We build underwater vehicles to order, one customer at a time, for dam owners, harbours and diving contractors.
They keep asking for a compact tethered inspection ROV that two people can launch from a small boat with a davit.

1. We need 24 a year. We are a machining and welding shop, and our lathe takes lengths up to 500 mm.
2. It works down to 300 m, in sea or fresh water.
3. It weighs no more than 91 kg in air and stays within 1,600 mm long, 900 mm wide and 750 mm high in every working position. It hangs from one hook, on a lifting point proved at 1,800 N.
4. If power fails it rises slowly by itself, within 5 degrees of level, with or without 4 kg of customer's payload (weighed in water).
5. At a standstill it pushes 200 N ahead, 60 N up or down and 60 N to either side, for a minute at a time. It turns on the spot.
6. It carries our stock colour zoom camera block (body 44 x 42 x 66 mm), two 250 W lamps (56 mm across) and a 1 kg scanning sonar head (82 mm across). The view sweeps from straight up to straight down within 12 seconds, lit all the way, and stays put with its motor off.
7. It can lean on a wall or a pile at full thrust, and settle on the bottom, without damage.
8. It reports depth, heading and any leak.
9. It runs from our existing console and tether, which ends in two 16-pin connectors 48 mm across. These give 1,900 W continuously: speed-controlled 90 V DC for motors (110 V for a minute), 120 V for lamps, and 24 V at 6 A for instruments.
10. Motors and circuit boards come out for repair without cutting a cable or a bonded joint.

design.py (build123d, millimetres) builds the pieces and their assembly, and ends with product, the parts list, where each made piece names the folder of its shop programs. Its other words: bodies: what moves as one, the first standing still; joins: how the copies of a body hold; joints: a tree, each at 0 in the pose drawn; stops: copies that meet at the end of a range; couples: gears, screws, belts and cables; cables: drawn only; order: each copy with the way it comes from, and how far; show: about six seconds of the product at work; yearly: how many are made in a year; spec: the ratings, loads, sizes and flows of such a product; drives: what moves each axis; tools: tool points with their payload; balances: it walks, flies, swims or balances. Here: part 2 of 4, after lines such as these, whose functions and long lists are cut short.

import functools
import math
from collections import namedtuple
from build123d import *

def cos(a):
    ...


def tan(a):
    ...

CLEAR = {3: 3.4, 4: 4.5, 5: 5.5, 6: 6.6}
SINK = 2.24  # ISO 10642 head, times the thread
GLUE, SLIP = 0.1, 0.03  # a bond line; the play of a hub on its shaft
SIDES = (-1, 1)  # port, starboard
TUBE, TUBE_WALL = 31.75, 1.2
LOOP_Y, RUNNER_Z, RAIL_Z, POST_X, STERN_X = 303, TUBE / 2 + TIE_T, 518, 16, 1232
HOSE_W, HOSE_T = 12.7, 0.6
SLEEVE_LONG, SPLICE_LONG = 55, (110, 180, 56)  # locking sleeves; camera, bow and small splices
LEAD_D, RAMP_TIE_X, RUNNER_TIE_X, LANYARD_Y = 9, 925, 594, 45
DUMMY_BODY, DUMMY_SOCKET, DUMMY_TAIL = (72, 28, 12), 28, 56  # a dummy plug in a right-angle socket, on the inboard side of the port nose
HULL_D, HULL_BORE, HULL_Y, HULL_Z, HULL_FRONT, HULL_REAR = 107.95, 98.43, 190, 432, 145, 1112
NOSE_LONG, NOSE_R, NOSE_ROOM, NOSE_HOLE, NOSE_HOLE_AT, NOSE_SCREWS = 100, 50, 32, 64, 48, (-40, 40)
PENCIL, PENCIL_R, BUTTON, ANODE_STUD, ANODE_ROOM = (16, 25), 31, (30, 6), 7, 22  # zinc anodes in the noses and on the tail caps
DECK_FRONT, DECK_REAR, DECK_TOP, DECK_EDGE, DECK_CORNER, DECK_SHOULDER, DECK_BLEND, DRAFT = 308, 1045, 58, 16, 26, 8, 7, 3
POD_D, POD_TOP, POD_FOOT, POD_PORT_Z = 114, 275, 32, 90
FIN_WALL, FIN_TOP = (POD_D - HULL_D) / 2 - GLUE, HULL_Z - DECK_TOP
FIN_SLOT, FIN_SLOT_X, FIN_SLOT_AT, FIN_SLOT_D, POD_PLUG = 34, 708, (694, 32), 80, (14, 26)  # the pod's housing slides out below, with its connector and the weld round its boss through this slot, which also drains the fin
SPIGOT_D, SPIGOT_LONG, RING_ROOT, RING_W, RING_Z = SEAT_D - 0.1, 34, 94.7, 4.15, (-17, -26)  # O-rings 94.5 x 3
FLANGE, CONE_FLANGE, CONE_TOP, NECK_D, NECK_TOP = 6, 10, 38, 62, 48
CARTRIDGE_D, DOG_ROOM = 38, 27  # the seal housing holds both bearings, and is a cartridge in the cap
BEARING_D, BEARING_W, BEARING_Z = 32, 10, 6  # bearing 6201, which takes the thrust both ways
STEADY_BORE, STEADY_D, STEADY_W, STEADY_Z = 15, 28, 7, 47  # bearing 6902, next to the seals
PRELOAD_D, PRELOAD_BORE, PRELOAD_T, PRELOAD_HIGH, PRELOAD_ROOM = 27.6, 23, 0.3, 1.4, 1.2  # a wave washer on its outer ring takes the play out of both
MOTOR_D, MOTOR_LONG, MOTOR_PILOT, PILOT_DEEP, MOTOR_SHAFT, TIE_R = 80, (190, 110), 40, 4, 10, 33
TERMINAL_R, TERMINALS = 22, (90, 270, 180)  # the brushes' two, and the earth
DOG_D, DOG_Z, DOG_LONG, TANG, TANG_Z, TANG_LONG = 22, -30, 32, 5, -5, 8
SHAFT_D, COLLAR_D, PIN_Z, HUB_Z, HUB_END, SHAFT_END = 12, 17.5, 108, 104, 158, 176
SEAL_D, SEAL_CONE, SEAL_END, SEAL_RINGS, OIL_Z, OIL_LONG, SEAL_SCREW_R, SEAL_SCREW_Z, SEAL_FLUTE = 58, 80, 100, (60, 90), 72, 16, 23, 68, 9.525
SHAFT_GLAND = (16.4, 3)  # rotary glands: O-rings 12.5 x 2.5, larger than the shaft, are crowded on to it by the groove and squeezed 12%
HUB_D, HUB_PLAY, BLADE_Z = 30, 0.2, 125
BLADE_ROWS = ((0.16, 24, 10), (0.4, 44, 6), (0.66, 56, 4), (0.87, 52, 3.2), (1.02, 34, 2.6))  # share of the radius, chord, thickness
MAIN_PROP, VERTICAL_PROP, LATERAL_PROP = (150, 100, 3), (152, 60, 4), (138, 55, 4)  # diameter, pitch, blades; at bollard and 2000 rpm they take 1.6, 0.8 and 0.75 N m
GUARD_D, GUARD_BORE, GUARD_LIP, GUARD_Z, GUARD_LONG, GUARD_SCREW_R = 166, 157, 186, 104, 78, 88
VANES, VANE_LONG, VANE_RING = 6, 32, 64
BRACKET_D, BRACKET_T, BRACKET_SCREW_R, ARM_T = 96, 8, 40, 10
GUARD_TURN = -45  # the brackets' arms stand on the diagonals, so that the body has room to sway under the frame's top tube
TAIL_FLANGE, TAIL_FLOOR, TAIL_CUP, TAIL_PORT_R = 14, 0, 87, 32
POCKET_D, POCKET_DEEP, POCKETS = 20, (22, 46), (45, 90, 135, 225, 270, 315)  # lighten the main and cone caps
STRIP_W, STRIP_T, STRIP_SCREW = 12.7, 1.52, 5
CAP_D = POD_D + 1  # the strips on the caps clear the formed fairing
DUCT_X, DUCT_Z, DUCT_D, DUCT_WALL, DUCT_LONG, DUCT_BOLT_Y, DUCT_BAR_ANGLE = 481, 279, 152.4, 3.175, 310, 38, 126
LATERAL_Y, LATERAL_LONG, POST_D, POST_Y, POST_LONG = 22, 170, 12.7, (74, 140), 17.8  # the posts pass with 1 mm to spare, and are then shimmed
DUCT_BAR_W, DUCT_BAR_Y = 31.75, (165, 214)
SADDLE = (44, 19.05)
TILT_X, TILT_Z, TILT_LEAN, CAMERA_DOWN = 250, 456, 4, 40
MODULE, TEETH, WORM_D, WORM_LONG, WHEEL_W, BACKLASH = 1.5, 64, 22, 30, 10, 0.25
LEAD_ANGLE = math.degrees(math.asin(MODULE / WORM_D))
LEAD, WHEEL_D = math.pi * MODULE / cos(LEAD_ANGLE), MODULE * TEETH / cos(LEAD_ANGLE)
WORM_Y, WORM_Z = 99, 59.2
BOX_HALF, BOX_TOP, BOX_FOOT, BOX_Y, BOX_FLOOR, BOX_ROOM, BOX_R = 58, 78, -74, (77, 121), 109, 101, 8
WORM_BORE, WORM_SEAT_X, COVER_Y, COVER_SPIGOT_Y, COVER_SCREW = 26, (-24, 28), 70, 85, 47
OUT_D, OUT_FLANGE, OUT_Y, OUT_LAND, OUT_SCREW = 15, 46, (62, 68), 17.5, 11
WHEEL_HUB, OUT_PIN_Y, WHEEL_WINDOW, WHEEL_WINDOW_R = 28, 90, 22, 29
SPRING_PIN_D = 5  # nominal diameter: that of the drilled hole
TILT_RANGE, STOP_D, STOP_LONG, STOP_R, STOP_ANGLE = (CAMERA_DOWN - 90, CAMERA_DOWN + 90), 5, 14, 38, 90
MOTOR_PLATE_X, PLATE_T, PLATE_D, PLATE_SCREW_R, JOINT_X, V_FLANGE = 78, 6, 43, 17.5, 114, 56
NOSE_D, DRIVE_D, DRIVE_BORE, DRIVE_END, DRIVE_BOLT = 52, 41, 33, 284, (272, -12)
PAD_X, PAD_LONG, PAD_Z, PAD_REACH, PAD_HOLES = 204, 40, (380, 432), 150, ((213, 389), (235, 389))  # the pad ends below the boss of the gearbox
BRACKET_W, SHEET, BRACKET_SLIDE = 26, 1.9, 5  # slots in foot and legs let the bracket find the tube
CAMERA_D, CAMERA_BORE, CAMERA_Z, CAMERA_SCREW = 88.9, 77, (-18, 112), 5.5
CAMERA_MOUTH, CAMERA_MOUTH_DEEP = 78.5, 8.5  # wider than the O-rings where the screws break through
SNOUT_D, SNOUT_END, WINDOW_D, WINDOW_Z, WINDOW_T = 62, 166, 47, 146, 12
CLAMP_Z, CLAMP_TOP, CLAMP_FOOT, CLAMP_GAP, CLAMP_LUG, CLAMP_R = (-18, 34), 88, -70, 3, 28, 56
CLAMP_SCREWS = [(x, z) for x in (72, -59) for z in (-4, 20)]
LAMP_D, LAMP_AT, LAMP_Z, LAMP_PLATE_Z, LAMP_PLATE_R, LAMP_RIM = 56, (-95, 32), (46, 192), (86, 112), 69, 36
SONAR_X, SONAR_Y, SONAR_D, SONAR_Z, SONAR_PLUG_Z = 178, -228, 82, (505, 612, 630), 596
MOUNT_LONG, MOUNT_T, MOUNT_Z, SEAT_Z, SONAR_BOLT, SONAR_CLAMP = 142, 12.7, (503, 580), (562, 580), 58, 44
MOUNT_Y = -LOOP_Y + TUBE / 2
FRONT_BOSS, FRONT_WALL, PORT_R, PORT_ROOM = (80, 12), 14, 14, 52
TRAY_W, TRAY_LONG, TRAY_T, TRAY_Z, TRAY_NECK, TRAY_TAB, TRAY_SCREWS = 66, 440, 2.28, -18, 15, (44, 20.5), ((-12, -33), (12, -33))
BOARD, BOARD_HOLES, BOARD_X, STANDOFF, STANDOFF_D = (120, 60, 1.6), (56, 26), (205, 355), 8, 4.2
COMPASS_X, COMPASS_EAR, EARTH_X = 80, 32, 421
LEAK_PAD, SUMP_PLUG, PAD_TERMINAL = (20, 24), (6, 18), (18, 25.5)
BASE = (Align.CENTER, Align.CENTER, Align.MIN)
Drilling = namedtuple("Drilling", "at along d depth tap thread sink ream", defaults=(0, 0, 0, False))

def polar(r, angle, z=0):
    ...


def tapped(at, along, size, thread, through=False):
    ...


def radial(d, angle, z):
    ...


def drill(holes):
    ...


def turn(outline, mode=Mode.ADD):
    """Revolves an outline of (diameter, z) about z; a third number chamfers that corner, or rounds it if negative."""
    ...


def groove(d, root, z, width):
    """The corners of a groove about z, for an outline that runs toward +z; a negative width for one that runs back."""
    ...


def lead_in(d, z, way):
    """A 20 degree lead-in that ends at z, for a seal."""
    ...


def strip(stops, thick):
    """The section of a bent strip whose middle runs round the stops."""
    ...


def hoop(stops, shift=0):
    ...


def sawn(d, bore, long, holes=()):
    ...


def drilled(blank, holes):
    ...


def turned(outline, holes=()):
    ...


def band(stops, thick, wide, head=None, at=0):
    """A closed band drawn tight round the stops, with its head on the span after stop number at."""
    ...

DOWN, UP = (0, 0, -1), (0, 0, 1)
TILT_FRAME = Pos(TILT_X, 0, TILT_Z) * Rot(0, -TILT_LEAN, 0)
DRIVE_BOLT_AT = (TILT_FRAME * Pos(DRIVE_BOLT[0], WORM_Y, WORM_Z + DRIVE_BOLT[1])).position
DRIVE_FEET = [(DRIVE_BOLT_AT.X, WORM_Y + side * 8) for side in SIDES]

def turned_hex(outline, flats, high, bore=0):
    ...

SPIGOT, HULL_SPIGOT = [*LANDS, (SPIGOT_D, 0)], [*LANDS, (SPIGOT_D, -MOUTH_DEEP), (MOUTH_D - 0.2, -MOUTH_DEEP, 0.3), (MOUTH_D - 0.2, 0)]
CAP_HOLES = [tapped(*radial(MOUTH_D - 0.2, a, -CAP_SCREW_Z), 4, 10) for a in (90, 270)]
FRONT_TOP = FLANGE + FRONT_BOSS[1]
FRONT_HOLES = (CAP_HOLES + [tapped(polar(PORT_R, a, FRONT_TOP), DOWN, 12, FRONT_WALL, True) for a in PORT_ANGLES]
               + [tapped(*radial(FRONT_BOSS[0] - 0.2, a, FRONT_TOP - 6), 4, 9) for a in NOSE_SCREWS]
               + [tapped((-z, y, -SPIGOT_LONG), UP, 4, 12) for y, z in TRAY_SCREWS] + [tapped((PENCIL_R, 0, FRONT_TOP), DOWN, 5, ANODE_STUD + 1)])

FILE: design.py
FRONT_CAP = [(PORT_ROOM, -SPIGOT_LONG, 0.5), *HULL_SPIGOT, (HULL_D - 0.4, 0), (HULL_D - 0.4, FLANGE), (FRONT_BOSS[0] - 0.2, FLANGE),
             (FRONT_BOSS[0] - 0.2, FRONT_TOP, 1), (0, FRONT_TOP), (0, FRONT_TOP - FRONT_WALL), (PORT_ROOM, FRONT_TOP - FRONT_WALL)]


def make_front_cap():
    return turned(FRONT_CAP, FRONT_HOLES)


NOSE_HOLES = [Drilling(*radial(HULL_D - 0.4, a, FRONT_BOSS[1] - 6), CLEAR[4], 15, sink=4 * SINK) for a in NOSE_SCREWS]
DUMMY_HOLE = tapped(*radial(HULL_D - 0.4, 270, DUMMY_SOCKET / 2), 12, 15, True)


def nose_blank():
    return turned([(FRONT_BOSS[0], 0, 0.5), (HULL_D - 0.4, 0), (HULL_D - 0.4, NOSE_LONG, -NOSE_R), (0, NOSE_LONG), (0, NOSE_ROOM), (PORT_ROOM, NOSE_ROOM),
                   (PORT_ROOM, ANODE_ROOM), (FRONT_BOSS[0], ANODE_ROOM)])


def make_nose():
    with BuildPart() as nose:
        add(nose_blank())
        with Locations(Location((0, 0, NOSE_HOLE_AT), (0, 90, 0))):
            Cylinder(NOSE_HOLE / 2, 2 * HULL_D, mode=Mode.SUBTRACT)
        drill(NOSE_HOLES)
    return nose.part


def make_port_nose():
    return drilled(make_nose(), [DUMMY_HOLE])


def make_dummy_plug():
    """z is the axis of the socket's stud, and x runs forward along the plug."""
    long, high, thick = DUMMY_BODY
    with BuildPart() as plug:
        with BuildSketch():
            with Locations((-DUMMY_SOCKET / 2, 0)):
                Rectangle(long - high / 2, high, align=(Align.MIN, Align.CENTER))
            with Locations((long - (DUMMY_SOCKET + high) / 2, 0)):
                Circle(high / 2)
        extrude(amount=thick)
        fillet(plug.edges().group_by(Axis.Z)[-1], 2.5)
        with BuildSketch(Plane((DUMMY_SOCKET / 2, 0, thick / 2), x_dir=STARBOARD, z_dir=AFT)):  # the seam between socket and plug
            Rectangle(high + 2, thick + 2)
            RectangleRounded(high - 1, thick - 1, 2, mode=Mode.SUBTRACT)
        extrude(amount=0.6, mode=Mode.SUBTRACT)
        with BuildSketch(Plane.YZ.offset(long - DUMMY_SOCKET / 2 - 5)):
            with Locations((0, thick / 2)):
                Circle(LEAD_D / 2)
        extrude(amount=DUMMY_TAIL + 5)
        Cylinder(6, 10, align=(Align.CENTER, Align.CENTER, Align.MAX))
    return plug.part


def elbow_connector(rise, reach, size=12, flats=17):
    """A bulkhead connector, M12 or M16 x 1.5, mated with its right-angle plug, whose lead leaves along +x."""
    with BuildPart() as plug:
        add(turned_hex([(0, -10), (size, -10), (size, 0), (flats - 2, 0), (flats - 2, rise + 7, -4), (0, rise + 7)], flats, 6))
        with Locations(Location((0, 0, rise), (0, 90, 0))):
            Cone(6.5, 5, reach, align=BASE)
    return plug.part


def make_pod_connector():
    return elbow_connector(*POD_PLUG, 16, 19)


def make_nose_connector():
    return elbow_connector(34, 16)


def make_motor_connector():
    return elbow_connector(14, 26)


def make_purge_plug():
    with BuildPart() as plug:
        turn([(0, -10), (12, -10, 1), (12, 0), (17, 0), (17, 3, 0.5), (0, 3)])
        socket(6, 3, 6)
    return plug.part


def make_depth_sensor():
    return turned_hex([(0, -26), (9, -26), (9, -12), (12, -12), (12, 0), (15, 0), (15, 10, 1), (3, 10), (3, 6), (0, 6)], 17, 7, 3)


# ---------------------------------------------------------------- thrusters

NECK = [(NECK_D, NECK_TOP, 0.5), (CARTRIDGE_D, NECK_TOP, 1), (CARTRIDGE_D, BEARING_Z), (DOG_ROOM, BEARING_Z), (DOG_ROOM, PILOT_DEEP - SPIGOT_LONG),
        (MOTOR_PILOT, PILOT_DEEP - SPIGOT_LONG), (MOTOR_PILOT, -SPIGOT_LONG, 0.5)]
SEAL_SCREWS, OIL_ANGLE, BRACKET_SCREWS = (90, 210, 330), 150, (30, 120, 210, 300)
NECK_HOLES = [tapped(polar(SEAL_SCREW_R, a, NECK_TOP), DOWN, 4, 12) for a in SEAL_SCREWS] + [tapped(polar(TIE_R, a, -SPIGOT_LONG), UP, 5, 12) for a in (0, 180)]
MAIN_CAP_HOLES = NECK_HOLES + CAP_HOLES + [tapped(polar(BRACKET_SCREW_R, a + GUARD_TURN, FLANGE), DOWN, 5, 10) for a in BRACKET_SCREWS]
STRIP_HOLES = [tapped(*radial(CAP_D, a, STRIP_SCREW), 4, 8) for a in (90, 270)]
CONE_CAP_HOLES = NECK_HOLES + STRIP_HOLES
MAIN_CAP_POCKETS, CONE_CAP_POCKETS = ([Drilling(polar(TIE_R, a, -SPIGOT_LONG), UP, POCKET_D, deep) for a in POCKETS] for deep in POCKET_DEEP)
TAIL_CAP_HOLES = STRIP_HOLES + [tapped((0, TAIL_PORT_R, TAIL_FLANGE), DOWN, 12, TAIL_FLANGE - TAIL_FLOOR, True), tapped((0, 0, TAIL_FLANGE), DOWN, 5, ANODE_STUD + 1)]


def make_main_cap():
    return turned([*HULL_SPIGOT, (HULL_D - 0.4, 0), (HULL_D - 0.4, FLANGE, -2), (NECK_D, FLANGE), *NECK], MAIN_CAP_HOLES + MAIN_CAP_POCKETS)


def make_cone_cap():
    return turned([*SPIGOT, (CAP_D, 0), (CAP_D, CONE_FLANGE + 2, -4), (NECK_D, CONE_TOP), *NECK], CONE_CAP_HOLES + CONE_CAP_POCKETS)


def make_tail_cap():
    return turned([(TAIL_CUP, -SPIGOT_LONG, 0.5), *SPIGOT, (CAP_D, 0), (CAP_D, TAIL_FLANGE, -5), (0, TAIL_FLANGE), (0, TAIL_FLOOR), (TAIL_CUP, TAIL_FLOOR)], TAIL_CAP_HOLES)


def stator(long):
    """The can of a permanent-magnet motor, with its magnets, end bells and brush gear; its face is at z = 0."""
    with BuildPart() as can:
        turn([(MOTOR_SHAFT + 0.2, 3), (MOTOR_PILOT - 0.06, 3, 0.5), (MOTOR_PILOT - 0.06, 0), (MOTOR_D, 0, 1), (MOTOR_D, -long, -3), (MOTOR_SHAFT + 0.2, -long),
              (MOTOR_SHAFT + 0.2, 10 - long), (56, 10 - long), (56, -12), (MOTOR_SHAFT + 0.2, -12)])
        with Locations((0, 0, 21 - long)):
            with PolarLocations(20.2, 2, 90):
                Box(16, 8, 12)  # brushes in their holders
        with Locations((0, 0, -long - 2)):
            with Locations(*[polar(TERMINAL_R, a) for a in TERMINALS]):
                Cylinder(2.5, 4)
        drill([Drilling(polar(TIE_R, a), DOWN, CLEAR[5], long) for a in (0, 180)])
    return can.part


def armature(long):
    with BuildPart() as rotor:
        turn([(0, 20), (MOTOR_SHAFT - SLIP, 20, 0.5), (MOTOR_SHAFT - SLIP, -14), (48, -14, -5), (48, -24), (54.5, -24), (54.5, 42 - long), (48, 42 - long), (48, 32 - long, -5),
              (24, 32 - long), (24, 13 - long), (MOTOR_SHAFT, 13 - long), (MOTOR_SHAFT, 2 - long), (0, 2 - long)])
        with Locations((MOTOR_SHAFT - 1, 0, 5)):
            Box(MOTOR_SHAFT, MOTOR_SHAFT, 20, align=BASE, mode=Mode.SUBTRACT)  # flat for the set screw
    return rotor.part


def make_main_motor():
    return stator(MOTOR_LONG[0])


def make_main_armature():
    return armature(MOTOR_LONG[0])


def make_small_motor():
    return stator(MOTOR_LONG[1])


def make_small_armature():
    return armature(MOTOR_LONG[1])


def make_leak_pad():
    """Its felt reaches the floor of the tube."""
    with BuildPart() as pad:
        with BuildSketch():
            Circle(HULL_BORE / 2 - GLUE)
            Circle(MOTOR_D / 2 + GLUE, mode=Mode.SUBTRACT)
            Rectangle(MOTOR_D, LEAK_PAD[0], align=(Align.MIN, Align.CENTER), mode=Mode.INTERSECT)
        extrude(amount=LEAK_PAD[1])
    return pad.part


SUMP_PAD, PAD_ANGLES = (24, 20, 3), {0: 0, 1: 0, 3: 270 - DUCT_BAR_ANGLE}  # the pads lie lowest: under each level motor, behind each front cap, and on the floor of the pod


def make_sump_plug():
    d, long = SUMP_PLUG
    return turned([(0, -long / 2), (d, -long / 2, 1), *groove(d, d - 1, 0, 1), (d, long / 2, 1), (0, long / 2)])


def make_sump_pad():
    with BuildPart() as pad:
        Box(*SUMP_PAD, align=BASE)
    return pad.part


Dog = namedtuple("Dog", "d long bore deep slot slot_deep screw screw_z")
MOTOR_DOG, WORM_DOG = Dog(DOG_D, DOG_LONG, MOTOR_SHAFT, 18, TANG + 0.1, 8, 5, 8), Dog(16, 23, 6, 13, 3.1, 6, 3, 5)


def dog_blank(dog):
    return turned([(dog.bore, 0, 0.4), (dog.d, 0, 0.5), (dog.d, dog.long, 0.5), (0, dog.long), (0, dog.deep), (dog.bore, dog.deep)])


def dog_holes(dog):
    return [tapped(*radial(dog.d, 0, dog.screw_z), dog.screw, dog.d / 2, True)]


def drive_dog(dog):
    """Sits on a motor's shaft; its slot drives a tang and takes up what the two shafts are out of line."""
    with BuildPart() as hub:
        add(dog_blank(dog))
        with Locations((0, 0, dog.long)):
            Box(dog.slot, 2 * dog.d, 2 * dog.slot_deep, mode=Mode.SUBTRACT)
        drill(dog_holes(dog))
    return hub.part


def make_motor_dog():
    return drive_dog(MOTOR_DOG)


def make_worm_dog():
    return drive_dog(WORM_DOG)


COLLAR_Z, LAND_Z, THREAD_Z, RELIEF = BEARING_Z + BEARING_W, STEADY_Z + STEADY_W, HUB_END, 1.5
SHAFT_HOLES = [Drilling(*radial(SHAFT_D, 90, PIN_Z), 4, SHAFT_D, sink=4.8, ream=True), Drilling(*radial(SHAFT_D, 270, PIN_Z), 3.8, 2, sink=4.8)]


def shaft_blank(stock=0):
    """Both bearing seats and the seals' land are ground in one set-up, each from its relief; the land to Ra 0.2, as far as the shoulder that the propeller's washer seats on."""
    land, seat = SHAFT_D + stock, STEADY_BORE + stock
    return turned([(0, TANG_Z), (land, TANG_Z, 0.5 + stock / 2), *groove(land, 11.5, BEARING_Z - 0.55, 1.1), *groove(land, 11.5, COLLAR_Z - RELIEF / 2, RELIEF)[:3], (COLLAR_D, COLLAR_Z),
                   (COLLAR_D, STEADY_Z), *groove(seat, STEADY_BORE - 0.5, STEADY_Z + RELIEF / 2, RELIEF)[1:], (seat, LAND_Z, 0.4 + stock / 2), *groove(land, 11.5, LAND_Z + 1, 2)[1:],
                   (land, THREAD_Z, 0.5 + stock / 2), *groove(8, 6.2, THREAD_Z + 1.5, 3)[1:], (8, SHAFT_END, 0.8), (0, SHAFT_END)])


def tang(z, thick, long):
    with Locations((0, 0, z)):
        with GridLocations(thick + 10, 1, 2, 1):
            Box(10, 20, 2 * long, mode=Mode.SUBTRACT)


def make_propeller_shaft():
    with BuildPart() as shaft:
        add(shaft_blank())
        tang(TANG_Z, TANG, TANG_LONG)
        drill(SHAFT_HOLES)
    return shaft.part


SEAL_BORE, SEAL_MOUTH, SEAL_FOOT, SEAL_FLOOR, SEAL_RING_Z = SHAFT_D + 0.4, 13.5, BEARING_Z + 0.5, LAND_Z + PRELOAD_ROOM, NECK_TOP - 4.5
OIL_SPOT = Drilling(*radial(SEAL_D, OIL_ANGLE, OIL_Z), 10.5, 0.7)  # the plug's O-ring seals on this
SEAL_HOLES = [Drilling(polar(SEAL_SCREW_R, a, NECK_TOP), UP, CLEAR[4], SEAL_SCREW_Z - NECK_TOP + 1) for a in SEAL_SCREWS] + [
    tapped(*radial(SEAL_D - 2 * OIL_SPOT.depth, OIL_ANGLE, OIL_Z), 5, 14)._replace(depth=SEAL_D / 2 - 6)]


def seal_blank():
    spigot, shoulder, (gland, wide) = CARTRIDGE_D - 0.08, COLLAR_Z + 0.2, SHAFT_GLAND
    return turned([(BEARING_D, SEAL_FOOT, 0.4), (spigot, SEAL_FOOT, 0.6), *groove(spigot, CARTRIDGE_D - 3.2, SEAL_RING_Z, 2.65), (spigot, NECK_TOP), (SEAL_D, NECK_TOP, 1), (SEAL_D, SEAL_CONE, -6),
                   (HUB_D, SEAL_END), (SEAL_BORE, SEAL_END, 0.5), *groove(SEAL_BORE, gland, SEAL_RINGS[1], -wide), *groove(SEAL_BORE, gland, OIL_Z, -OIL_LONG), *groove(SEAL_BORE, gland, SEAL_RINGS[0], -wide),
                   (SEAL_BORE, SEAL_FLOOR + (SEAL_MOUTH - SEAL_BORE) / 2 / tan(59)), (SEAL_MOUTH, SEAL_FLOOR), (STEADY_D, SEAL_FLOOR), (STEADY_D, shoulder, 0.3), (BEARING_D, shoulder)])


def make_seal_housing():
    """Two bearings 40 apart and preloaded, which hold the shaft within 0.06 of the bore's middle; then two O-rings with a chamber of oil between them. The aluminium takes their heat to the water."""
    with BuildPart() as seal:
        add(seal_blank())
        with BuildSketch(Plane.XY.offset(SEAL_SCREW_Z)):
            with PolarLocations(SEAL_SCREW_R + 6, 3, SEAL_SCREWS[0]):
                SlotCenterToCenter(12, SEAL_FLUTE)
        extrude(amount=SEAL_END, mode=Mode.SUBTRACT)
        drill([OIL_SPOT, *SEAL_HOLES])
    return seal.part


def propeller(d, pitch, blades, hand):
    """A moulded nylon propeller. The nut seats its washer on the shaft, so the hub lies unclamped between washer and drive pin."""
    with BuildPart() as blade:
        for share, chord, thick in BLADE_ROWS:
            r = share * d / 2
            with BuildSketch(Plane((r, 0, BLADE_Z), x_dir=(0, 1, 0), z_dir=(1, 0, 0))):
                Ellipse(chord * min(1, 3.4 / blades) / 2, thick / 2, rotation=hand * math.degrees(math.atan(pitch / (2 * math.pi * r))))
        loft()
        Cylinder(d / 2, 4 * BLADE_Z, rotation=(0, 0, 180), mode=Mode.INTERSECT)
    with BuildPart() as screw:
        turn([(0, HUB_Z), (HUB_D, HUB_Z), (HUB_D, HUB_END - 14), (HUB_D - 10, HUB_END - HUB_PLAY), (0, HUB_END - HUB_PLAY)])
        with PolarLocations(0, blades):
            add(blade.part)
        with Locations((0, 0, HUB_Z)):
            Cylinder(SHAFT_D / 2 + 0.08, HUB_END - HUB_Z, align=BASE, mode=Mode.SUBTRACT)
            Box(4.3, HUB_D - 4, PIN_Z + 2 - HUB_Z, align=BASE, mode=Mode.SUBTRACT)  # takes the drive pin
    return screw.part


def make_port_propeller():
    return propeller(*MAIN_PROP, -1)


def make_starboard_propeller():
    return propeller(*MAIN_PROP, 1)


def make_vertical_propeller():
    return propeller(*VERTICAL_PROP, 1)


def make_lateral_propeller():
    return propeller(*LATERAL_PROP, 1)


ARMS, LIP_T, GUARD_WALL, GUARD_DRAFT, VANE_T, RIM_T = (0, 90, 180, 270), 9, 4, 0.75, 3.2, 3
VANE_Z = GUARD_Z + GUARD_LONG - VANE_LONG


def make_guard():
    """A nylon moulding; its lip is cored out from behind, between four bosses."""
    def drafted(d, long):
        return d + 2 * long * tan(GUARD_DRAFT)

    end, web, lip, rim, eye = GUARD_Z + GUARD_LONG, GUARD_Z + GUARD_WALL, GUARD_Z + LIP_T, GUARD_LIP - 2 * RIM_T, VANE_RING - 2 * VANE_T
    with BuildPart() as guard:
        turn([(GUARD_D, GUARD_Z, -1), (drafted(GUARD_LIP, -GUARD_WALL), GUARD_Z, -3), (GUARD_LIP, web), (drafted(GUARD_LIP, web - lip), lip), (drafted(rim, lip - web), lip), (rim, web, -1),
              (GUARD_D + GUARD_WALL, web, -1), (GUARD_D, lip), (drafted(GUARD_D, lip - end), end, 0.6), (drafted(eye, VANE_LONG), end), (eye, VANE_Z), (GUARD_BORE, VANE_Z),
              (drafted(GUARD_BORE, VANE_Z - lip), lip)])
        with BuildSketch(Plane.XY.offset(VANE_Z)) as windows:
            Circle(GUARD_BORE / 2)
            Circle(VANE_RING / 2, mode=Mode.SUBTRACT)
            with PolarLocations(GUARD_BORE / 2, VANES):
                Rectangle(GUARD_BORE, VANE_T, mode=Mode.SUBTRACT)
            fillet(windows.vertices(), 1.5)
        extrude(amount=VANE_LONG, taper=-GUARD_DRAFT, mode=Mode.SUBTRACT)  # the stator vanes between these take the swirl out of the jet
        with BuildSketch(Plane.XY.offset(web)):
            with Locations(*[polar(GUARD_SCREW_R, a) for a in ARMS]):
                Circle(4.5)
        extrude(amount=lip - web, taper=GUARD_DRAFT)
        drill([Drilling(polar(GUARD_SCREW_R, a, GUARD_Z), UP, CLEAR[4], LIP_T) for a in ARMS])
    return guard.part


GUARD_BRACKET_HOLES = ([Drilling(polar(BRACKET_SCREW_R, a, FLANGE + BRACKET_T), DOWN, CLEAR[5], BRACKET_T) for a in BRACKET_SCREWS]
                       + [tapped(polar(GUARD_SCREW_R, a, GUARD_Z), DOWN, 4, 9) for a in ARMS])


def guard_bracket_blank():
    """An aluminium casting, stiff enough to keep the guard off the blades."""
    root, tip, top = BRACKET_D / 2, GUARD_SCREW_R, FLANGE + BRACKET_T
    with BuildPart() as bracket:
        with BuildSketch(Plane.XY.offset(FLANGE)):
            Circle(root)
            Circle(NECK_D / 2 + 0.3, mode=Mode.SUBTRACT)
        extrude(amount=BRACKET_T)
        with BuildSketch(Plane.XZ):
            with BuildLine():
                ThreePointArc((root - 2, FLANGE), (tip - 8, 45), (tip + 5, GUARD_Z))
                Line((tip + 5, GUARD_Z), (tip - 7, GUARD_Z))
                ThreePointArc((tip - 7, GUARD_Z), (tip - 26, 55), (NECK_D / 2 + 2, 32))
                Polyline((NECK_D / 2 + 2, 32), (NECK_D / 2 + 2, FLANGE), (root - 2, FLANGE))
            make_face()
            mirror(about=Plane.YZ)
        extrude(amount=ARM_T / 2, both=True)  # the two sickle arms
        with BuildSketch(Plane.YZ):
            with BuildLine():
                Polyline((root - 12, top - 2), (root - 1, top - 2), (tip + 5, GUARD_Z - 22), (tip + 5, GUARD_Z), (tip - 5, GUARD_Z), (tip - 5, GUARD_Z - 20), close=True)
            make_face()
            mirror(about=Plane.YZ)
        extrude(amount=ARM_T / 2, both=True)  # the two straight stays
        fillet(bracket.edges().filter_by(GeomType.LINE).filter_by_position(Axis.Z, top - 0.01, top + 0.01), 1.5)
    return bracket.part


def make_guard_bracket():
    return drilled(guard_bracket_blank(), GUARD_BRACKET_HOLES)


def cap_strip(tube):
    with BuildPart() as strap:
        with BuildSketch():
            RectangleRounded(tube + 2 * STRIP_SCREW + STRIP_W, STRIP_W, 2)
            with GridLocations(tube + 2 * STRIP_SCREW, 1, 2, 1):
                Circle(CLEAR[4] / 2, mode=Mode.SUBTRACT)
        extrude(amount=STRIP_T)
    return strap.part


def make_pod_strip():
    return cap_strip(POD_TOP - POD_FOOT)


def make_lateral_strip():
    return cap_strip(LATERAL_LONG)


POST_HOLES = [tapped((0, 0, POST_LONG), DOWN, 5, 12)]
DUCT_HOLES = ([Drilling(*radial(DUCT_D, a, DUCT_LONG / 2 + y), CLEAR[5], 5) for a in (0, 180) for y in POST_Y]
              + [Drilling(*radial(DUCT_D, a, DUCT_LONG / 2 - POST_Y[1]), CLEAR[5], 5) for a in (0, 180)])


def make_motor_post():
    return sawn(POST_D, 0, POST_LONG, POST_HOLES)


def make_duct():
    return sawn(DUCT_D, DUCT_D - 2 * DUCT_WALL, DUCT_LONG, DUCT_HOLES)


def channel(inside, leg, thick):
    """The stops of a U that stands on y = 0, with an inner radius of one thickness or a little more."""
    r = 1.75 * thick
    x = (inside + thick) / 2
    return [(-x, leg, 0), (r - x, r + thick / 2, r), (x - r, r + thick / 2, r), (x, leg, 0)]


def duct_bar_stops(k):
    return channel(DUCT_D + 0.1, DUCT_BAR_Y[k] - POST_Y[1] + 10, STRIP_T)


def duct_bar(k):
    with BuildPart() as bar:
        extrude(strip(duct_bar_stops(k), STRIP_T), DUCT_BAR_W / 2, dir=UP, both=True)
        drill([Drilling((-DUCT_D, DUCT_BAR_Y[k] - POST_Y[1], 0), (1, 0, 0), CLEAR[5], 2 * DUCT_D)])
    return bar.part


def make_port_duct_bar():
    return duct_bar(0)


def make_starboard_duct_bar():
    return duct_bar(1)


SADDLE_HOLES = [tapped((0, FIN_TOP - DUCT_Z, SADDLE[1] / 2), (0, -1, 0), 6, 20, True)]


def saddle_blank():
    with BuildPart() as saddle:
        with BuildSketch():
            with Locations((0, FIN_TOP - DUCT_Z)):
                Rectangle(SADDLE[0], 30, align=(Align.CENTER, Align.MAX))
            Circle(DUCT_D / 2, mode=Mode.SUBTRACT)
        extrude(amount=SADDLE[1])
    return saddle.part


def make_duct_saddle():
    return drilled(saddle_blank(), SADDLE_HOLES)


# ---------------------------------------------------------------- tilt drive

AFT, FORE, STARBOARD, PORT = (1, 0, 0), (-1, 0, 0), (0, 1, 0), (0, -1, 0)
COVER_SCREWS = [(x * COVER_SCREW, z * COVER_SCREW) for x in SIDES for z in SIDES]
MOUNT_SCREWS = [tuple((TILT_FRAME.inverse() * Pos(x, 0, z)).position)[::2] for x, z in PAD_HOLES]
OUT_SEAT, SEAT_W, WORM_SEAT, WORM_SEAT_W, WORM_RELIEF, NOSE_THREAD = 28, 7, 19, 6, 15, 30  # bearings 6902 and 698
FAR_SEAT, FAR_W, FAR_BOSS = 35, 11, (45, 4)  # bearing 6202, which takes the water's push on the output shaft, and its boss


def box_outline(top, foot):
    with Locations((0, (top + foot) / 2)):
        RectangleRounded(2 * BOX_HALF, top - foot, BOX_R)


def across(y):
    return Plane.XZ.offset(-y)


GEARBOX_HOLES = [tapped((x, BOX_Y[0], z), STARBOARD, 4, 7) for x, z in COVER_SCREWS] + [Drilling((x, BOX_Y[0], z), STARBOARD, CLEAR[6], BOX_Y[1] - BOX_Y[0]) for x, z in MOUNT_SCREWS]
WORM_MOUTH = (BOX_HALF, WORM_Y, WORM_Z)

WORM_HOLES = [Drilling(WORM_MOUTH, FORE, NOSE_THREAD - 1.5, 16, NOSE_THREAD, 13), Drilling(WORM_MOUTH, FORE, WORM_BORE, BOX_HALF - WORM_SEAT_X[0]),
              Drilling(WORM_MOUTH, FORE, WORM_SEAT, BOX_HALF - WORM_SEAT_X[0] + WORM_SEAT_W), Drilling(WORM_MOUTH, FORE, WORM_RELIEF, BOX_HALF - WORM_SEAT_X[0] + WORM_SEAT_W + 1)]


def make_gearbox():
    with BuildPart() as box:
        with BuildSketch(across(BOX_Y[1])):
            box_outline(BOX_TOP, BOX_FOOT)
        extrude(amount=BOX_Y[1] - BOX_Y[0])
        mouth = (0, BOX_Y[0], 0)
        with Locations(Plane(mouth, z_dir=STARBOARD)):
            Cylinder(FAR_BOSS[0] / 2, BOX_Y[1] + FAR_BOSS[1] - BOX_Y[0], align=BASE)
            Cylinder(BOX_ROOM / 2, BOX_FLOOR - BOX_Y[0], align=BASE, mode=Mode.SUBTRACT)
            Cone(BOX_ROOM / 2 + 1, BOX_ROOM / 2, 1, align=BASE, mode=Mode.SUBTRACT)
            Cylinder(FAR_SEAT / 2, BOX_FLOOR + FAR_W - BOX_Y[0], align=BASE, mode=Mode.SUBTRACT)
            Cylinder(FAR_SEAT / 2 - 2.5, BOX_FLOOR + FAR_W + 1 - BOX_Y[0], align=BASE, mode=Mode.SUBTRACT)  # clears the inner ring
        drill(GEARBOX_HOLES + WORM_HOLES)
        entry = WORM_HOLES[0]
        with Locations(Plane(Vector(WORM_MOUTH) + Vector(FORE) * entry.depth, z_dir=FORE)):  # the nose's O-ring clears the thread and enters on this cone
            Cone(entry.d / 2, WORM_BORE / 2, (entry.d - WORM_BORE) / 2 / tan(30), align=BASE, mode=Mode.SUBTRACT)
    return box.part


COVER_HOLES = [Drilling((x, y, COVER_Y), UP, CLEAR[4], BOX_Y[0] - COVER_Y) for x, y in COVER_SCREWS]
COVER_RING_Y, LAND_RING_Y, LAND_BORE = BOX_Y[0] + 4, COVER_Y + 3.5, OUT_LAND + 0.2
COVER_SEAT_Y = COVER_SPIGOT_Y - SEAT_W
CAMERA_TURN, STOP_APART = -90 - CAMERA_DOWN, 2 * math.degrees(math.asin(STOP_D / 2 / STOP_R))


def stop_hole(angle, z, along):
    return Drilling(polar(STOP_R, angle, z), along, STOP_D - 0.02, STOP_LONG / 2 + 1, ream=True)


# A pin in the wheel meets these two at the ends of the range; the count of the encoder's one channel is zeroed there
COVER_STOPS = [stop_hole(STOP_ANGLE + CAMERA_TURN + TILT_LEAN + end + side * STOP_APART, COVER_SPIGOT_Y, DOWN) for end, side in zip(TILT_RANGE, SIDES)]


def make_gearbox_cover():
    """Round the output shaft, which runs along z."""
    spigot = BOX_ROOM - 0.1
    with BuildPart() as cover:
        with BuildSketch(Plane.XY.offset(COVER_Y)):
            RectangleRounded(2 * BOX_HALF - 8, 2 * BOX_HALF - 8, BOX_R - 1)
            Circle(BOX_ROOM / 4, mode=Mode.SUBTRACT)
        extrude(amount=BOX_Y[0] - COVER_Y)
        turn([(LAND_BORE, COVER_Y, 0.5), (spigot, COVER_Y), *groove(spigot, BOX_ROOM - 3.2, COVER_RING_Y, 2.65), (spigot, COVER_SPIGOT_Y, 0.6), (OUT_SEAT, COVER_SPIGOT_Y, 0.3), (OUT_SEAT, COVER_SEAT_Y),
              (OUT_SEAT - 3, COVER_SEAT_Y), (OUT_SEAT - 3, COVER_SEAT_Y - 1), (LAND_BORE, COVER_SEAT_Y - 1), *groove(LAND_BORE, OUT_LAND + 3.4, LAND_RING_Y, -2.65)])
        drill(COVER_HOLES + COVER_STOPS)
    return cover.part


OUT_SCREWS = [(x * OUT_SCREW, y * OUT_SCREW) for x in SIDES for y in SIDES]
OUT_HOLES = [tapped((x, y, OUT_Y[0]), UP, 5, OUT_Y[1] - OUT_Y[0], True) for x, y in OUT_SCREWS] + [Drilling(*radial(OUT_D, 0, OUT_PIN_Y), SPRING_PIN_D, OUT_D)]


def make_output_shaft():
    return turned([(0, OUT_Y[0]), (OUT_FLANGE, OUT_Y[0], 0.5), (OUT_FLANGE, OUT_Y[1], 0.5), (OUT_LAND, OUT_Y[1]), (OUT_LAND, COVER_SEAT_Y, 0.4), (OUT_D, COVER_SEAT_Y),
                   (OUT_D, BOX_FLOOR + FAR_W - 0.5, 0.5), (0, BOX_FLOOR + FAR_W - 0.5)], OUT_HOLES)


WHEEL_Y = (WORM_Y - WHEEL_W / 2, WORM_Y + WHEEL_W / 2)
WHEEL_HOLES = [Drilling(*radial(WHEEL_HUB, 0, OUT_PIN_Y), SPRING_PIN_D, WHEEL_HUB), stop_hole(STOP_ANGLE, WHEEL_Y[0], UP)._replace(depth=WHEEL_W)]
WHEEL_WINDOWS = [Drilling(polar(WHEEL_WINDOW_R, STOP_ANGLE + a, WHEEL_Y[1]), DOWN, WHEEL_WINDOW, WHEEL_W) for a in range(60, 360, 60)]


def wheel_blank():
    tip, end, bore, collar = WHEEL_D + 2 * MODULE, BOX_FLOOR - 0.2, OUT_D + 0.02, OUT_D + 3.5
    return turned([(bore, COVER_SPIGOT_Y, 0.3), (collar, COVER_SPIGOT_Y), (collar, COVER_SPIGOT_Y + 1), (WHEEL_HUB, COVER_SPIGOT_Y + 1), (WHEEL_HUB, WHEEL_Y[0]), (tip, WHEEL_Y[0]), (tip, WHEEL_Y[1]),
                   (collar, WHEEL_Y[1]), (collar, end), (bore, end, 0.3)])


def make_worm_wheel():
    pressure = math.atan(tan(20) / cos(LEAD_ANGLE))
    base, root, tip = WHEEL_D / 2 * math.cos(pressure), WHEEL_D / 2 - 1.25 * MODULE, WHEEL_D / 2 + MODULE + 0.3

    def flank(r, way):
        roll = math.acos(base / r)
        half = math.pi / TEETH / 2 + BACKLASH / WHEEL_D + math.tan(roll) - roll - math.tan(pressure) + pressure
        return polar(r, way * math.degrees(half))

    twist = math.degrees(WHEEL_W * tan(LEAD_ANGLE) / (WHEEL_D / 2))
    with BuildPart() as gap:
        for share in (-0.6, 0, 0.6):
            with BuildSketch(Plane.XY.offset(WORM_Y + share * WHEEL_W).rotated((0, 0, share * twist))):
                with BuildLine():
                    for way in SIDES:
                        ThreePointArc(*[flank(r, way) for r in (root, WHEEL_D / 2, tip)])
                    for r in (root, tip):
                        Line(flank(r, -1), flank(r, 1))
                make_face()
        loft()
    with BuildPart() as wheel:
        add(wheel_blank())
        with PolarLocations(0, TEETH, 180 / TEETH):
            add(gap.part, mode=Mode.SUBTRACT)
        drill(WHEEL_HOLES + WHEEL_WINDOWS)
    return wheel.part


WORM_TIP, WORM_ROOT, WORM_END, WORM_TANG, WORM_TANG_LONG = WORM_D + 2 * MODULE, WORM_D - 2.5 * MODULE, 59, 3, 6
WORM_FLOOR = LEAD / 2 - 2.5 * MODULE * tan(20)


def worm_blank():
    front, rear, half = WORM_SEAT_X[0] + 0.1, WORM_SEAT_X[1] - 0.1, WORM_LONG / 2
    return turned([(0, front - WORM_SEAT_W), (8, front - WORM_SEAT_W, 0.5), (8, front), (10.5, front), (10.5, -half), (WORM_TIP, -half), (WORM_TIP, half), (10.5, half),
                   (10.5, rear), (8, rear), (8, WORM_END, 0.5), (0, WORM_END)])


def make_worm():
    deep = (WORM_TIP - WORM_ROOT) / 2 + 0.3
    with BuildPart() as turn_of_groove:
        with BuildSketch(Plane.XZ):
            with BuildLine():
                Polyline(*[(WORM_ROOT / 2 + r, way * (WORM_FLOOR / 2 + r * tan(20))) for r, way in ((0, -1), (deep, -1), (deep, 1), (0, 1))], close=True)
            make_face()
        sweep(path=Edge.make_helix(LEAD, LEAD, WORM_D / 2), is_frenet=True)
    with BuildPart() as worm:
        add(worm_blank())
        for k in range(-5, 4):
            with Locations((0, 0, k * LEAD)):
                add(turn_of_groove.part, mode=Mode.SUBTRACT)
        tang(WORM_END, WORM_TANG, WORM_TANG_LONG)
    return worm.part


NOSE_RING_X, DOG_ROOM_X, DRIVE_RING_X, DRIVE_PLUG = 36.5, 46, JOINT_X - 6, 34
DRIVE_NOSE_HOLES = [tapped(polar(PLATE_SCREW_R, a, MOTOR_PLATE_X), DOWN, 3, 7) for a in (0, 180)]


def make_drive_nose():
    pilot, front = WORM_BORE - 0.06, WORM_SEAT_X[1]
    return turned([(WORM_SEAT, front, 0.3), (pilot, front, 0.8), *groove(pilot, WORM_BORE - 3.2, NOSE_RING_X, 2.65), (pilot, BOX_HALF - 13), (NOSE_THREAD, BOX_HALF - 11),
                   *groove(NOSE_THREAD, 27.6, BOX_HALF - 1.5, 3)[:3], (36, BOX_HALF), (36, BOX_HALF + 2), (NOSE_D, BOX_HALF + 12), (NOSE_D, JOINT_X - 4), (V_FLANGE, JOINT_X - 3), (V_FLANGE, JOINT_X),
                   (PLATE_D, JOINT_X, 1), (PLATE_D, MOTOR_PLATE_X), (19, MOTOR_PLATE_X), (19, DOG_ROOM_X), (WORM_RELIEF, DOG_ROOM_X), (WORM_RELIEF, front + WORM_SEAT_W), (WORM_SEAT, front + WORM_SEAT_W)], DRIVE_NOSE_HOLES)


GEAR_MOTOR_SCREWS = (45, 135, 225, 315)
MOTOR_PLATE_HOLES = ([Drilling(polar(11, a), UP, CLEAR[3], PLATE_T, sink=3 * SINK) for a in GEAR_MOTOR_SCREWS]
                     + [Drilling(polar(PLATE_SCREW_R, a), UP, CLEAR[3], PLATE_T) for a in (0, 180)])


def make_motor_plate():
    return turned([(13, 0), (PLATE_D - 0.1, 0, 0.5), (PLATE_D - 0.1, PLATE_T), (16.1, PLATE_T, 0.3), (16.1, PLATE_T - 2.5), (13, PLATE_T - 2.5)], MOTOR_PLATE_HOLES)


DRIVE_TUBE_HOLES = [tapped((0, 0, DRIVE_END), DOWN, 12, 14)._replace(depth=DRIVE_PLUG)]
DRIVE_BOLT_HOLE = Drilling((-DRIVE_BOLT[1], -DRIVE_D / 2, DRIVE_BOLT[0]), STARBOARD, CLEAR[5], DRIVE_D)
DRIVE_BOLT_SPOTS = [Drilling((-DRIVE_BOLT[1], side * DRIVE_D / 2, DRIVE_BOLT[0]), (0, -side, 0), 7.5, 7) for side in SIDES]


def drive_tube_blank():
    spigot = PLATE_D - 0.1
    return turned([(DRIVE_BORE, JOINT_X - 12, 0.5), (spigot, JOINT_X - 12, 0.8), *groove(spigot, PLATE_D - 3.2, DRIVE_RING_X, 2.65), (spigot, JOINT_X), (V_FLANGE, JOINT_X), (V_FLANGE, JOINT_X + 3),
                   (NOSE_D, JOINT_X + 4), (DRIVE_D, JOINT_X + 4), (DRIVE_D, DRIVE_END, 1.5), (0, DRIVE_END), (0, DRIVE_END - DRIVE_PLUG), (DRIVE_BORE, DRIVE_END - DRIVE_PLUG)])


def make_drive_tube():
    return drilled(drive_tube_blank(), DRIVE_TUBE_HOLES + DRIVE_BOLT_SPOTS + [DRIVE_BOLT_HOLE])


def make_v_band():
    with BuildPart() as clamp:
        turn([(NOSE_D + 0.4, -4.6), (V_FLANGE + 1.2, -3.6), (V_FLANGE + 1.2, -6.5), (V_FLANGE + 2.4, -6.5), (V_FLANGE + 2.4, 6.5), (V_FLANGE + 1.2, 6.5), (V_FLANGE + 1.2, 3.6), (NOSE_D + 0.4, 4.6),
              (NOSE_D + 0.4, 3.9), (V_FLANGE, 3), (V_FLANGE + 1, 3), (V_FLANGE + 1, -3), (V_FLANGE, -3), (NOSE_D + 0.4, -3.9)])
        with Locations(Location((-V_FLANGE / 2 - 5, 0, 0), (90, 0, 0))):
            Cylinder(4.3, 22)
            Cylinder(3.7, 21, mode=Mode.SUBTRACT)
            Cylinder(2, 38)  # T-bolt
    return clamp.part


def make_gear_motor():
    """A 28 mm planetary gear motor with its encoder; the face is at z = 0 and the body runs to -z."""
    with BuildPart() as motor:
        turn([(6.2, 2), (16, 2), (16, 0), (28, 0, 0.4), (28, -27), (27.7, -27), (27.7, -65, -0.8), (25, -65), (25, -77), (0, -77), (0, -5), (6.2, -5)])
        drill([Drilling(polar(11, a), DOWN, 3, 5) for a in GEAR_MOTOR_SCREWS])
    return motor.part


def make_gear_motor_shaft():
    with BuildPart() as shaft:
        turn([(0, -5), (6 - SLIP, -5), (6 - SLIP, 16, 0.4), (0, 16)])
        with Locations((5.5, 0, 4)):
            Box(6, 6, 12, align=BASE, mode=Mode.SUBTRACT)
    return shaft.part


def locking_sleeve(z, bore=0, long=SLEEVE_LONG):
    """Two fluted halves that screw together over a mated connector."""
    turn([(bore, z), (33, z, -2), (33, z + long / 2 - 1), (29, z + long / 2 - 1), (29, z + long / 2 + 1), (33, z + long / 2 + 1), (33, z + long, -2), (bore, z + long)])
    with Locations((0, 0, z + long / 2)):
        with PolarLocations(17.5, 8):
            Box(4, 5, long + 2, mode=Mode.SUBTRACT)


def make_drive_connector():
    with BuildPart() as plug:
        add(turned_hex([(0, -10), (12, -10), (12, 0), (18, 0), (18, 8), (0, 8)], 21, 5))
        locking_sleeve(7)
    return plug.part


def make_line_connector():
    with BuildPart() as plug:
        locking_sleeve(-SLEEVE_LONG / 2, LEAD_D)
    return plug.part


def splice(d, long, bore, seams=()):
    return turned([(bore, -long / 2), (bore + 3, -long / 2), (d, d - long / 2), *[p for z in seams for p in groove(d, d - 2, z, 1.5)], (d, long / 2 - d), (bore + 3, long / 2), (bore, long / 2)])


def make_camera_splice():
    return splice(27, SPLICE_LONG[0], 10, (-6, 18))


def make_small_splice():
    return splice(19, SPLICE_LONG[2], LEAD_D)


PAD_TAPS = [tapped((BOX_Y[1], z, x - PAD_X), AFT, 6, PAD_REACH - BOX_Y[1], True) for x, z in PAD_HOLES]


def pad_blank():
    """Welded to the starboard hull; drawn as (y, z) of the vehicle and pushed out along its length."""
    with BuildPart() as pad:
        with BuildSketch():
            with Locations((BOX_Y[1], PAD_Z[0])):
                Rectangle(PAD_REACH - BOX_Y[1], PAD_Z[1] - PAD_Z[0], align=(Align.MIN, Align.MIN))
            with Locations((HULL_Y, HULL_Z)):
                Circle(HULL_D / 2, mode=Mode.SUBTRACT)
        extrude(amount=PAD_LONG)
    return pad.part


def make_tilt_pad():
    return drilled(pad_blank(), PAD_TAPS)


LUG_Z = DRIVE_BOLT_AT.Z - HULL_Z - DECK_TOP
DRIVE_BRACKET = channel(DRIVE_D + 0.2, LUG_Z + BRACKET_W / 2, SHEET)


def make_drive_bracket():
    with BuildPart() as bracket:
        extrude(strip(DRIVE_BRACKET, SHEET), BRACKET_W / 2, dir=UP, both=True)
        fillet(bracket.edges().filter_by(Axis.X).group_by(Axis.Y)[-1], BRACKET_W / 2 - 1)
        with BuildSketch(Plane.YZ):
            with Locations((LUG_Z, 0)):
                SlotCenterToCenter(BRACKET_SLIDE, CLEAR[5], rotation=90)
        extrude(amount=DRIVE_D, both=True, mode=Mode.SUBTRACT)
        with BuildSketch(Plane.ZX):
            with Locations(*[(0, y - WORM_Y) for _, y in DRIVE_FEET]):
                SlotCenterToCenter(BRACKET_SLIDE, CLEAR[4], rotation=90)
        extrude(amount=SHEET, mode=Mode.SUBTRACT)
    return bracket.part


# ---------------------------------------------------------------- camera and lamps

CAMERA_SCREWS = [(a, z) for z in (CAMERA_Z[0] + CAMERA_SCREW, CAMERA_Z[1] - CAMERA_SCREW) for a in (60, 180, 300)]
CAMERA_HOLES = [Drilling(*radial(CAMERA_D - 0.4, a, z), CLEAR[3], 7, sink=3 * SINK + 0.4) for a, z in CAMERA_SCREWS]
CAMERA_SPIGOT, CAMERA_RINGS, MODULE_EAR = CAMERA_BORE - 0.1, (CAMERA_Z[0] + 15, CAMERA_Z[1] - 15), 28
BACK_Z, CAMERA_PILOT = CAMERA_Z[0] + 22, CAMERA_MOUTH - 0.2
BACK_HOLES = ([tapped(*radial(CAMERA_PILOT, a, z), 3, 7) for a, z in CAMERA_SCREWS[:3]] + [tapped((0, 0, CAMERA_Z[0] - 22), UP, 16, 13)._replace(depth=45)]
              + [tapped((0, side * MODULE_EAR, BACK_Z), DOWN, 3, 8) for side in SIDES])
PORT_HOLES = [tapped(*radial(CAMERA_PILOT, a, z), 3, 7) for a, z in CAMERA_SCREWS[3:]]


def camera_mouth(z, way):
    return [(CAMERA_MOUTH, z), (CAMERA_MOUTH, z + way * CAMERA_MOUTH_DEEP), (CAMERA_BORE, z + way * (CAMERA_MOUTH_DEEP + 2))]


def camera_pilot(z, way):
    return [(CAMERA_PILOT, z), (CAMERA_PILOT, z + way * CAMERA_MOUTH_DEEP, 0.3), (CAMERA_SPIGOT, z + way * CAMERA_MOUTH_DEEP)][::way]


def make_camera_housing():
    return turned([(CAMERA_D - 0.4, CAMERA_Z[0]), (CAMERA_D - 0.4, CAMERA_Z[1]), *camera_mouth(CAMERA_Z[1], -1), *camera_mouth(CAMERA_Z[0], 1)[::-1]], CAMERA_HOLES)


def make_camera_back():
    z = CAMERA_Z[0]
    return turned([(0, z - 22), (52, z - 22, -2), (52, z - 15), (72, z - 15, -2), (72, z - 7), (100, z - 7, -2), (100, z - 1), (CAMERA_D - 1, z - 1), (CAMERA_D - 1, z), *camera_pilot(z, 1),
                   *groove(CAMERA_SPIGOT, CAMERA_BORE - 4, CAMERA_RINGS[0], 3.15), *lead_in(CAMERA_SPIGOT, BACK_Z, -1), (0, BACK_Z)], BACK_HOLES)


WINDOW_RING_Z, CLIP_Z = WINDOW_Z + WINDOW_T / 2, WINDOW_Z + WINDOW_T


def make_camera_port():
    z = CAMERA_Z[1]
    return turned([(38, z - 22, 0.5), *lead_in(CAMERA_SPIGOT, z - 22, 1), *groove(CAMERA_SPIGOT, CAMERA_BORE - 4, CAMERA_RINGS[1], 3.15), *camera_pilot(z, -1), (CAMERA_D - 0.4, z), (CAMERA_D - 0.4, z + 6, 1),
                   (SNOUT_D, z + 6), (SNOUT_D, SNOUT_END, -2), (WINDOW_D, SNOUT_END, 1), *groove(WINDOW_D, 49.5, CLIP_Z + 0.925, -1.85), *groove(WINDOW_D, WINDOW_D + 3, WINDOW_RING_Z, -2.65),
                   (WINDOW_D, WINDOW_Z), (38, WINDOW_Z)], PORT_HOLES)


def make_camera_window():
    return turned([(0, 0), (WINDOW_D - 0.2, 0, 0.8), (WINDOW_D - 0.2, WINDOW_T), (0, WINDOW_T)])


def make_camera_module():
    """A colour zoom block on two feet."""
    with BuildPart() as block:
        with Locations((0, 0, BACK_Z + 16)):
            Box(44, 42, 66, align=BASE)
            Box(10, 2 * MODULE_EAR + 8, 2, align=BASE)
            Cylinder(17, WINDOW_Z - BACK_Z - 22, align=BASE)
        with Locations((0, 0, BACK_Z)):
            with GridLocations(1, 2 * MODULE_EAR, 1, 2):
                Cylinder(3.5, 16, align=BASE)
                Cylinder(CLEAR[3] / 2, 18, align=BASE, mode=Mode.SUBTRACT)
    return block.part


BOOT_LONG = 70


def make_camera_connector():
    return turned_hex([(0, -11), (16, -11), (16, 0), (29, 0), (29, 22), (12, BOOT_LONG), (0, BOOT_LONG)], 30, 5)


CLAMP_BORE = CAMERA_D - 0.4
CRADLE_HOLES = ([Drilling((x, OUT_Y[0], z), PORT, CLEAR[5], 20) for x, z in OUT_SCREWS] + [tapped((x, CLAMP_GAP, z), STARBOARD, 6, 23) for x, z in CLAMP_SCREWS])
CRADLE_SEAT, HEAD_SEAT = OUT_Y[0] - 10, 22
CRADLE_BORES = [Drilling((x, 30, z), STARBOARD, 10.5, CRADLE_SEAT - 30) for x, z in OUT_SCREWS]
CAP_CLAMP_HOLES = [Drilling((x, -CLAMP_GAP, z), PORT, CLEAR[6], CLAMP_LUG) for x, z in CLAMP_SCREWS]
CAP_CLAMP_BORES = [Drilling((x, -CLAMP_R, z), STARBOARD, 13, CLAMP_R - HEAD_SEAT) for x, z in CLAMP_SCREWS]


def cradle_blank():
    with BuildPart() as cradle:
        with BuildSketch(Plane.XY.offset(CLAMP_Z[0])) as section:
            with Locations((CLAMP_FOOT, CLAMP_GAP)):
                Rectangle(CLAMP_TOP - CLAMP_FOOT, OUT_Y[0] - CLAMP_GAP, align=(Align.MIN, Align.MIN))
            fillet(section.vertices().group_by(Axis.Y)[-1], 3)
            Circle(CLAMP_BORE / 2, mode=Mode.SUBTRACT)
        extrude(amount=CLAMP_Z[1] - CLAMP_Z[0])
    return cradle.part


def make_camera_cradle():
    return drilled(cradle_blank(), CRADLE_HOLES + CRADLE_BORES)


def clamp_blank():
    with BuildPart() as clamp:
        with BuildSketch(Plane.XY.offset(CLAMP_Z[0])) as section:
            Circle(CLAMP_R)
            with Locations((CLAMP_FOOT, 0)):
                Rectangle(CLAMP_TOP - CLAMP_FOOT, CLAMP_LUG, align=(Align.MIN, Align.MAX))
            fillet([v for v in section.vertices() if abs(v.Y + CLAMP_LUG) < 0.1 and abs(v.X) < CLAMP_R], 12)
            with Locations((0, -CLAMP_GAP)):
                Rectangle(3 * CLAMP_TOP, 2 * CLAMP_R, align=(Align.CENTER, Align.MIN), mode=Mode.SUBTRACT)
            Circle(CLAMP_BORE / 2, mode=Mode.SUBTRACT)
        extrude(amount=CLAMP_Z[1] - CLAMP_Z[0])
    return clamp.part


def make_camera_clamp():
    return drilled(clamp_blank(), CAP_CLAMP_HOLES + CAP_CLAMP_BORES)


LAMPS = [(LAMP_AT[0], side * LAMP_AT[1]) for side in SIDES]
LAMP_SCREW_Z = sum(LAMP_PLATE_Z) / 2
LAMP_GRIPS = [(polar(CLAMP_BORE / 2, a, LAMP_SCREW_Z), polar(1, a), LAMP_PLATE_R - CLAMP_BORE / 2) for a in (-75, 75)] + [
    (Vector(x - LAMP_D / 2, y, LAMP_SCREW_Z), Vector(FORE), LAMP_RIM - LAMP_D / 2) for x, y in LAMPS]
LAMP_PLATE_HOLES = [tapped(at + way * wall, -way, 6, wall + 1, True) for at, way, wall in LAMP_GRIPS]


def lamp_plate_blank():
    with BuildPart() as plate:
        with BuildSketch(Plane.XY.offset(LAMP_PLATE_Z[0])):
            add(hoop([(0, 0, LAMP_PLATE_R), (*LAMPS[1], LAMP_RIM), (*LAMPS[0], LAMP_RIM)]))
            Circle(CLAMP_BORE / 2 + 0.1, mode=Mode.SUBTRACT)
            with Locations(*LAMPS):
                Circle(LAMP_D / 2 + 0.1, mode=Mode.SUBTRACT)
        extrude(amount=LAMP_PLATE_Z[1] - LAMP_PLATE_Z[0], dir=UP)
    return plate.part


def make_lamp_plate():
    return drilled(lamp_plate_blank(), LAMP_PLATE_HOLES)


def make_lamp():
    back, front = LAMP_Z
    return turned([(0, back - 18), (11, back - 18), (15, back), (LAMP_D, back, -10), (LAMP_D, front - 30), (LAMP_D + 5, front - 28), (LAMP_D + 5, front, -3), (48, front), (48, front - 10), (0, front - 10)])


def make_lamp_glass():
    return turned([(0, LAMP_Z[1] - 10), (48, LAMP_Z[1] - 10), (48, LAMP_Z[1] - 3), (0, LAMP_Z[1] - 3)])


# ---------------------------------------------------------------- sonar

def make_sonar():
    with BuildPart() as head:
        turn([(0, SONAR_Z[0]), (SONAR_D, SONAR_Z[0], -6), (SONAR_D, SONAR_Z[1], -2), (0, SONAR_Z[1])])
        with Locations(Location((0, 0, SONAR_PLUG_Z), (0, 90, 0))):
            Cylinder(12, SONAR_D / 2 + 42, align=BASE)
            Cylinder(7, SONAR_D / 2 + 60, align=BASE)
        with Locations((-SONAR_D / 2, 0, SONAR_PLUG_Z + 2)):
            Box(14, 22, 22)
    return head.part


SONAR_CAP_HOLES = [Drilling((2, side * 14, SONAR_Z[2]), DOWN, 6, 2) for side in SIDES]


def make_sonar_cap():
    with BuildPart() as cap:
        turn([(0, SONAR_Z[1]), (SONAR_D - 4, SONAR_Z[1]), (SONAR_D - 4, SONAR_Z[2], -4), (0, SONAR_Z[2])])
        split(bisect_by=Plane.YZ.offset(-20))
        drill(SONAR_CAP_HOLES)
    return cap.part


def make_sonar_cap_screw():
    with BuildPart() as head:
        Cylinder(SONAR_CAP_HOLES[0].d / 2, SONAR_CAP_HOLES[0].depth, align=(Align.CENTER, Align.CENTER, Align.MAX))
        socket(2, 0, 1.2)
    return head.part


SEAT_BACK, EAR_T, SONAR_GAP = MOUNT_Y + MOUNT_T - SONAR_Y, 12, 1.5
SEAT_MID = (SEAT_Z[1] - SEAT_Z[0]) / 2
SEAT_HOLES = [Drilling((side * SONAR_BOLT, SEAT_BACK, SEAT_MID), STARBOARD, CLEAR[5], -SEAT_BACK) for side in SIDES]
SONAR_STRAP_HOLES = [Drilling((side * SONAR_BOLT, SONAR_GAP, SEAT_MID), STARBOARD, CLEAR[5], EAR_T) for side in SIDES]
MOUNT_HOLES = [Drilling((side * SONAR_BOLT, sum(SEAT_Z) / 2, MOUNT_T), DOWN, CLEAR[5], MOUNT_T) for side in SIDES]
MOUNT_SLOT_Z = RAIL_Z + TUBE / 2 + 2


def make_sonar_seat():
    with BuildPart() as seat:
        with BuildSketch():
            with Locations((0, SEAT_BACK)):
                Rectangle(MOUNT_LONG, -SEAT_BACK - SONAR_GAP, align=(Align.CENTER, Align.MIN))
            Circle(SONAR_D / 2, mode=Mode.SUBTRACT)
        extrude(amount=2 * SEAT_MID)
        drill(SEAT_HOLES)
    return seat.part


def make_sonar_strap():
    with BuildPart() as strap:
        with BuildSketch() as section:
            Circle(SONAR_D / 2 + 7)
            Rectangle(2 * SONAR_BOLT + 18, 2 * (SONAR_GAP + EAR_T))
            fillet([v for v in section.vertices() if v.Y > 1 and abs(v.X) < SONAR_BOLT], 5)
            split(bisect_by=Plane.XZ.offset(-SONAR_GAP), keep=Keep.BOTTOM)
            Circle(SONAR_D / 2, mode=Mode.SUBTRACT)
        extrude(amount=2 * SEAT_MID)
        drill(SONAR_STRAP_HOLES)
    return strap.part


def make_sonar_plate():
    with BuildPart() as plate:
        with BuildSketch():
            with Locations((0, MOUNT_Z[0])):
                RectangleRounded(MOUNT_LONG, MOUNT_Z[1] - MOUNT_Z[0], 3, align=(Align.CENTER, Align.MIN))
            with Locations((0, MOUNT_SLOT_Z + 4.5)):
                with GridLocations(2 * SONAR_CLAMP, 1, 2, 1):
                    SlotCenterToCenter(HOSE_W + 1, 9, mode=Mode.SUBTRACT)
        extrude(amount=MOUNT_T)
        drill(MOUNT_HOLES)
    return plate.part


def make_sonar_hose_clamp():
    face, high = TUBE / 2, MOUNT_SLOT_Z - RAIL_Z
    return band([(0, 0, TUBE / 2), (face + MOUNT_T, MOUNT_Z[0] - RAIL_Z, 0.1), (face + MOUNT_T, high, 0.1), (face, high, 0.1)], HOSE_T, HOSE_W, "worm", 1)


# ---------------------------------------------------------------- electronics

TRAY_R = 1.75 * TRAY_T
TRAY_STOPS = [(TRAY_T / 2, TRAY_Z - TRAY_TAB[1], 0), (TRAY_T / 2 + TRAY_R, TRAY_Z - TRAY_T / 2 - TRAY_R, -TRAY_R),
              (TRAY_LONG - TRAY_T / 2 - TRAY_R, TRAY_Z - TRAY_T / 2 - TRAY_R, -TRAY_R), (TRAY_LONG - TRAY_T / 2, TRAY_Z - TRAY_TAB[1], 0)]
BOARD_SCREWS = [(x * BOARD_HOLES[0], y * BOARD_HOLES[1]) for x in SIDES for y in SIDES]
COMPASS_SCREWS = [(COMPASS_X + side * COMPASS_EAR, 0) for side in SIDES]
STANDOFFS = [(at + x, y) for at in BOARD_X for x, y in BOARD_SCREWS] + COMPASS_SCREWS
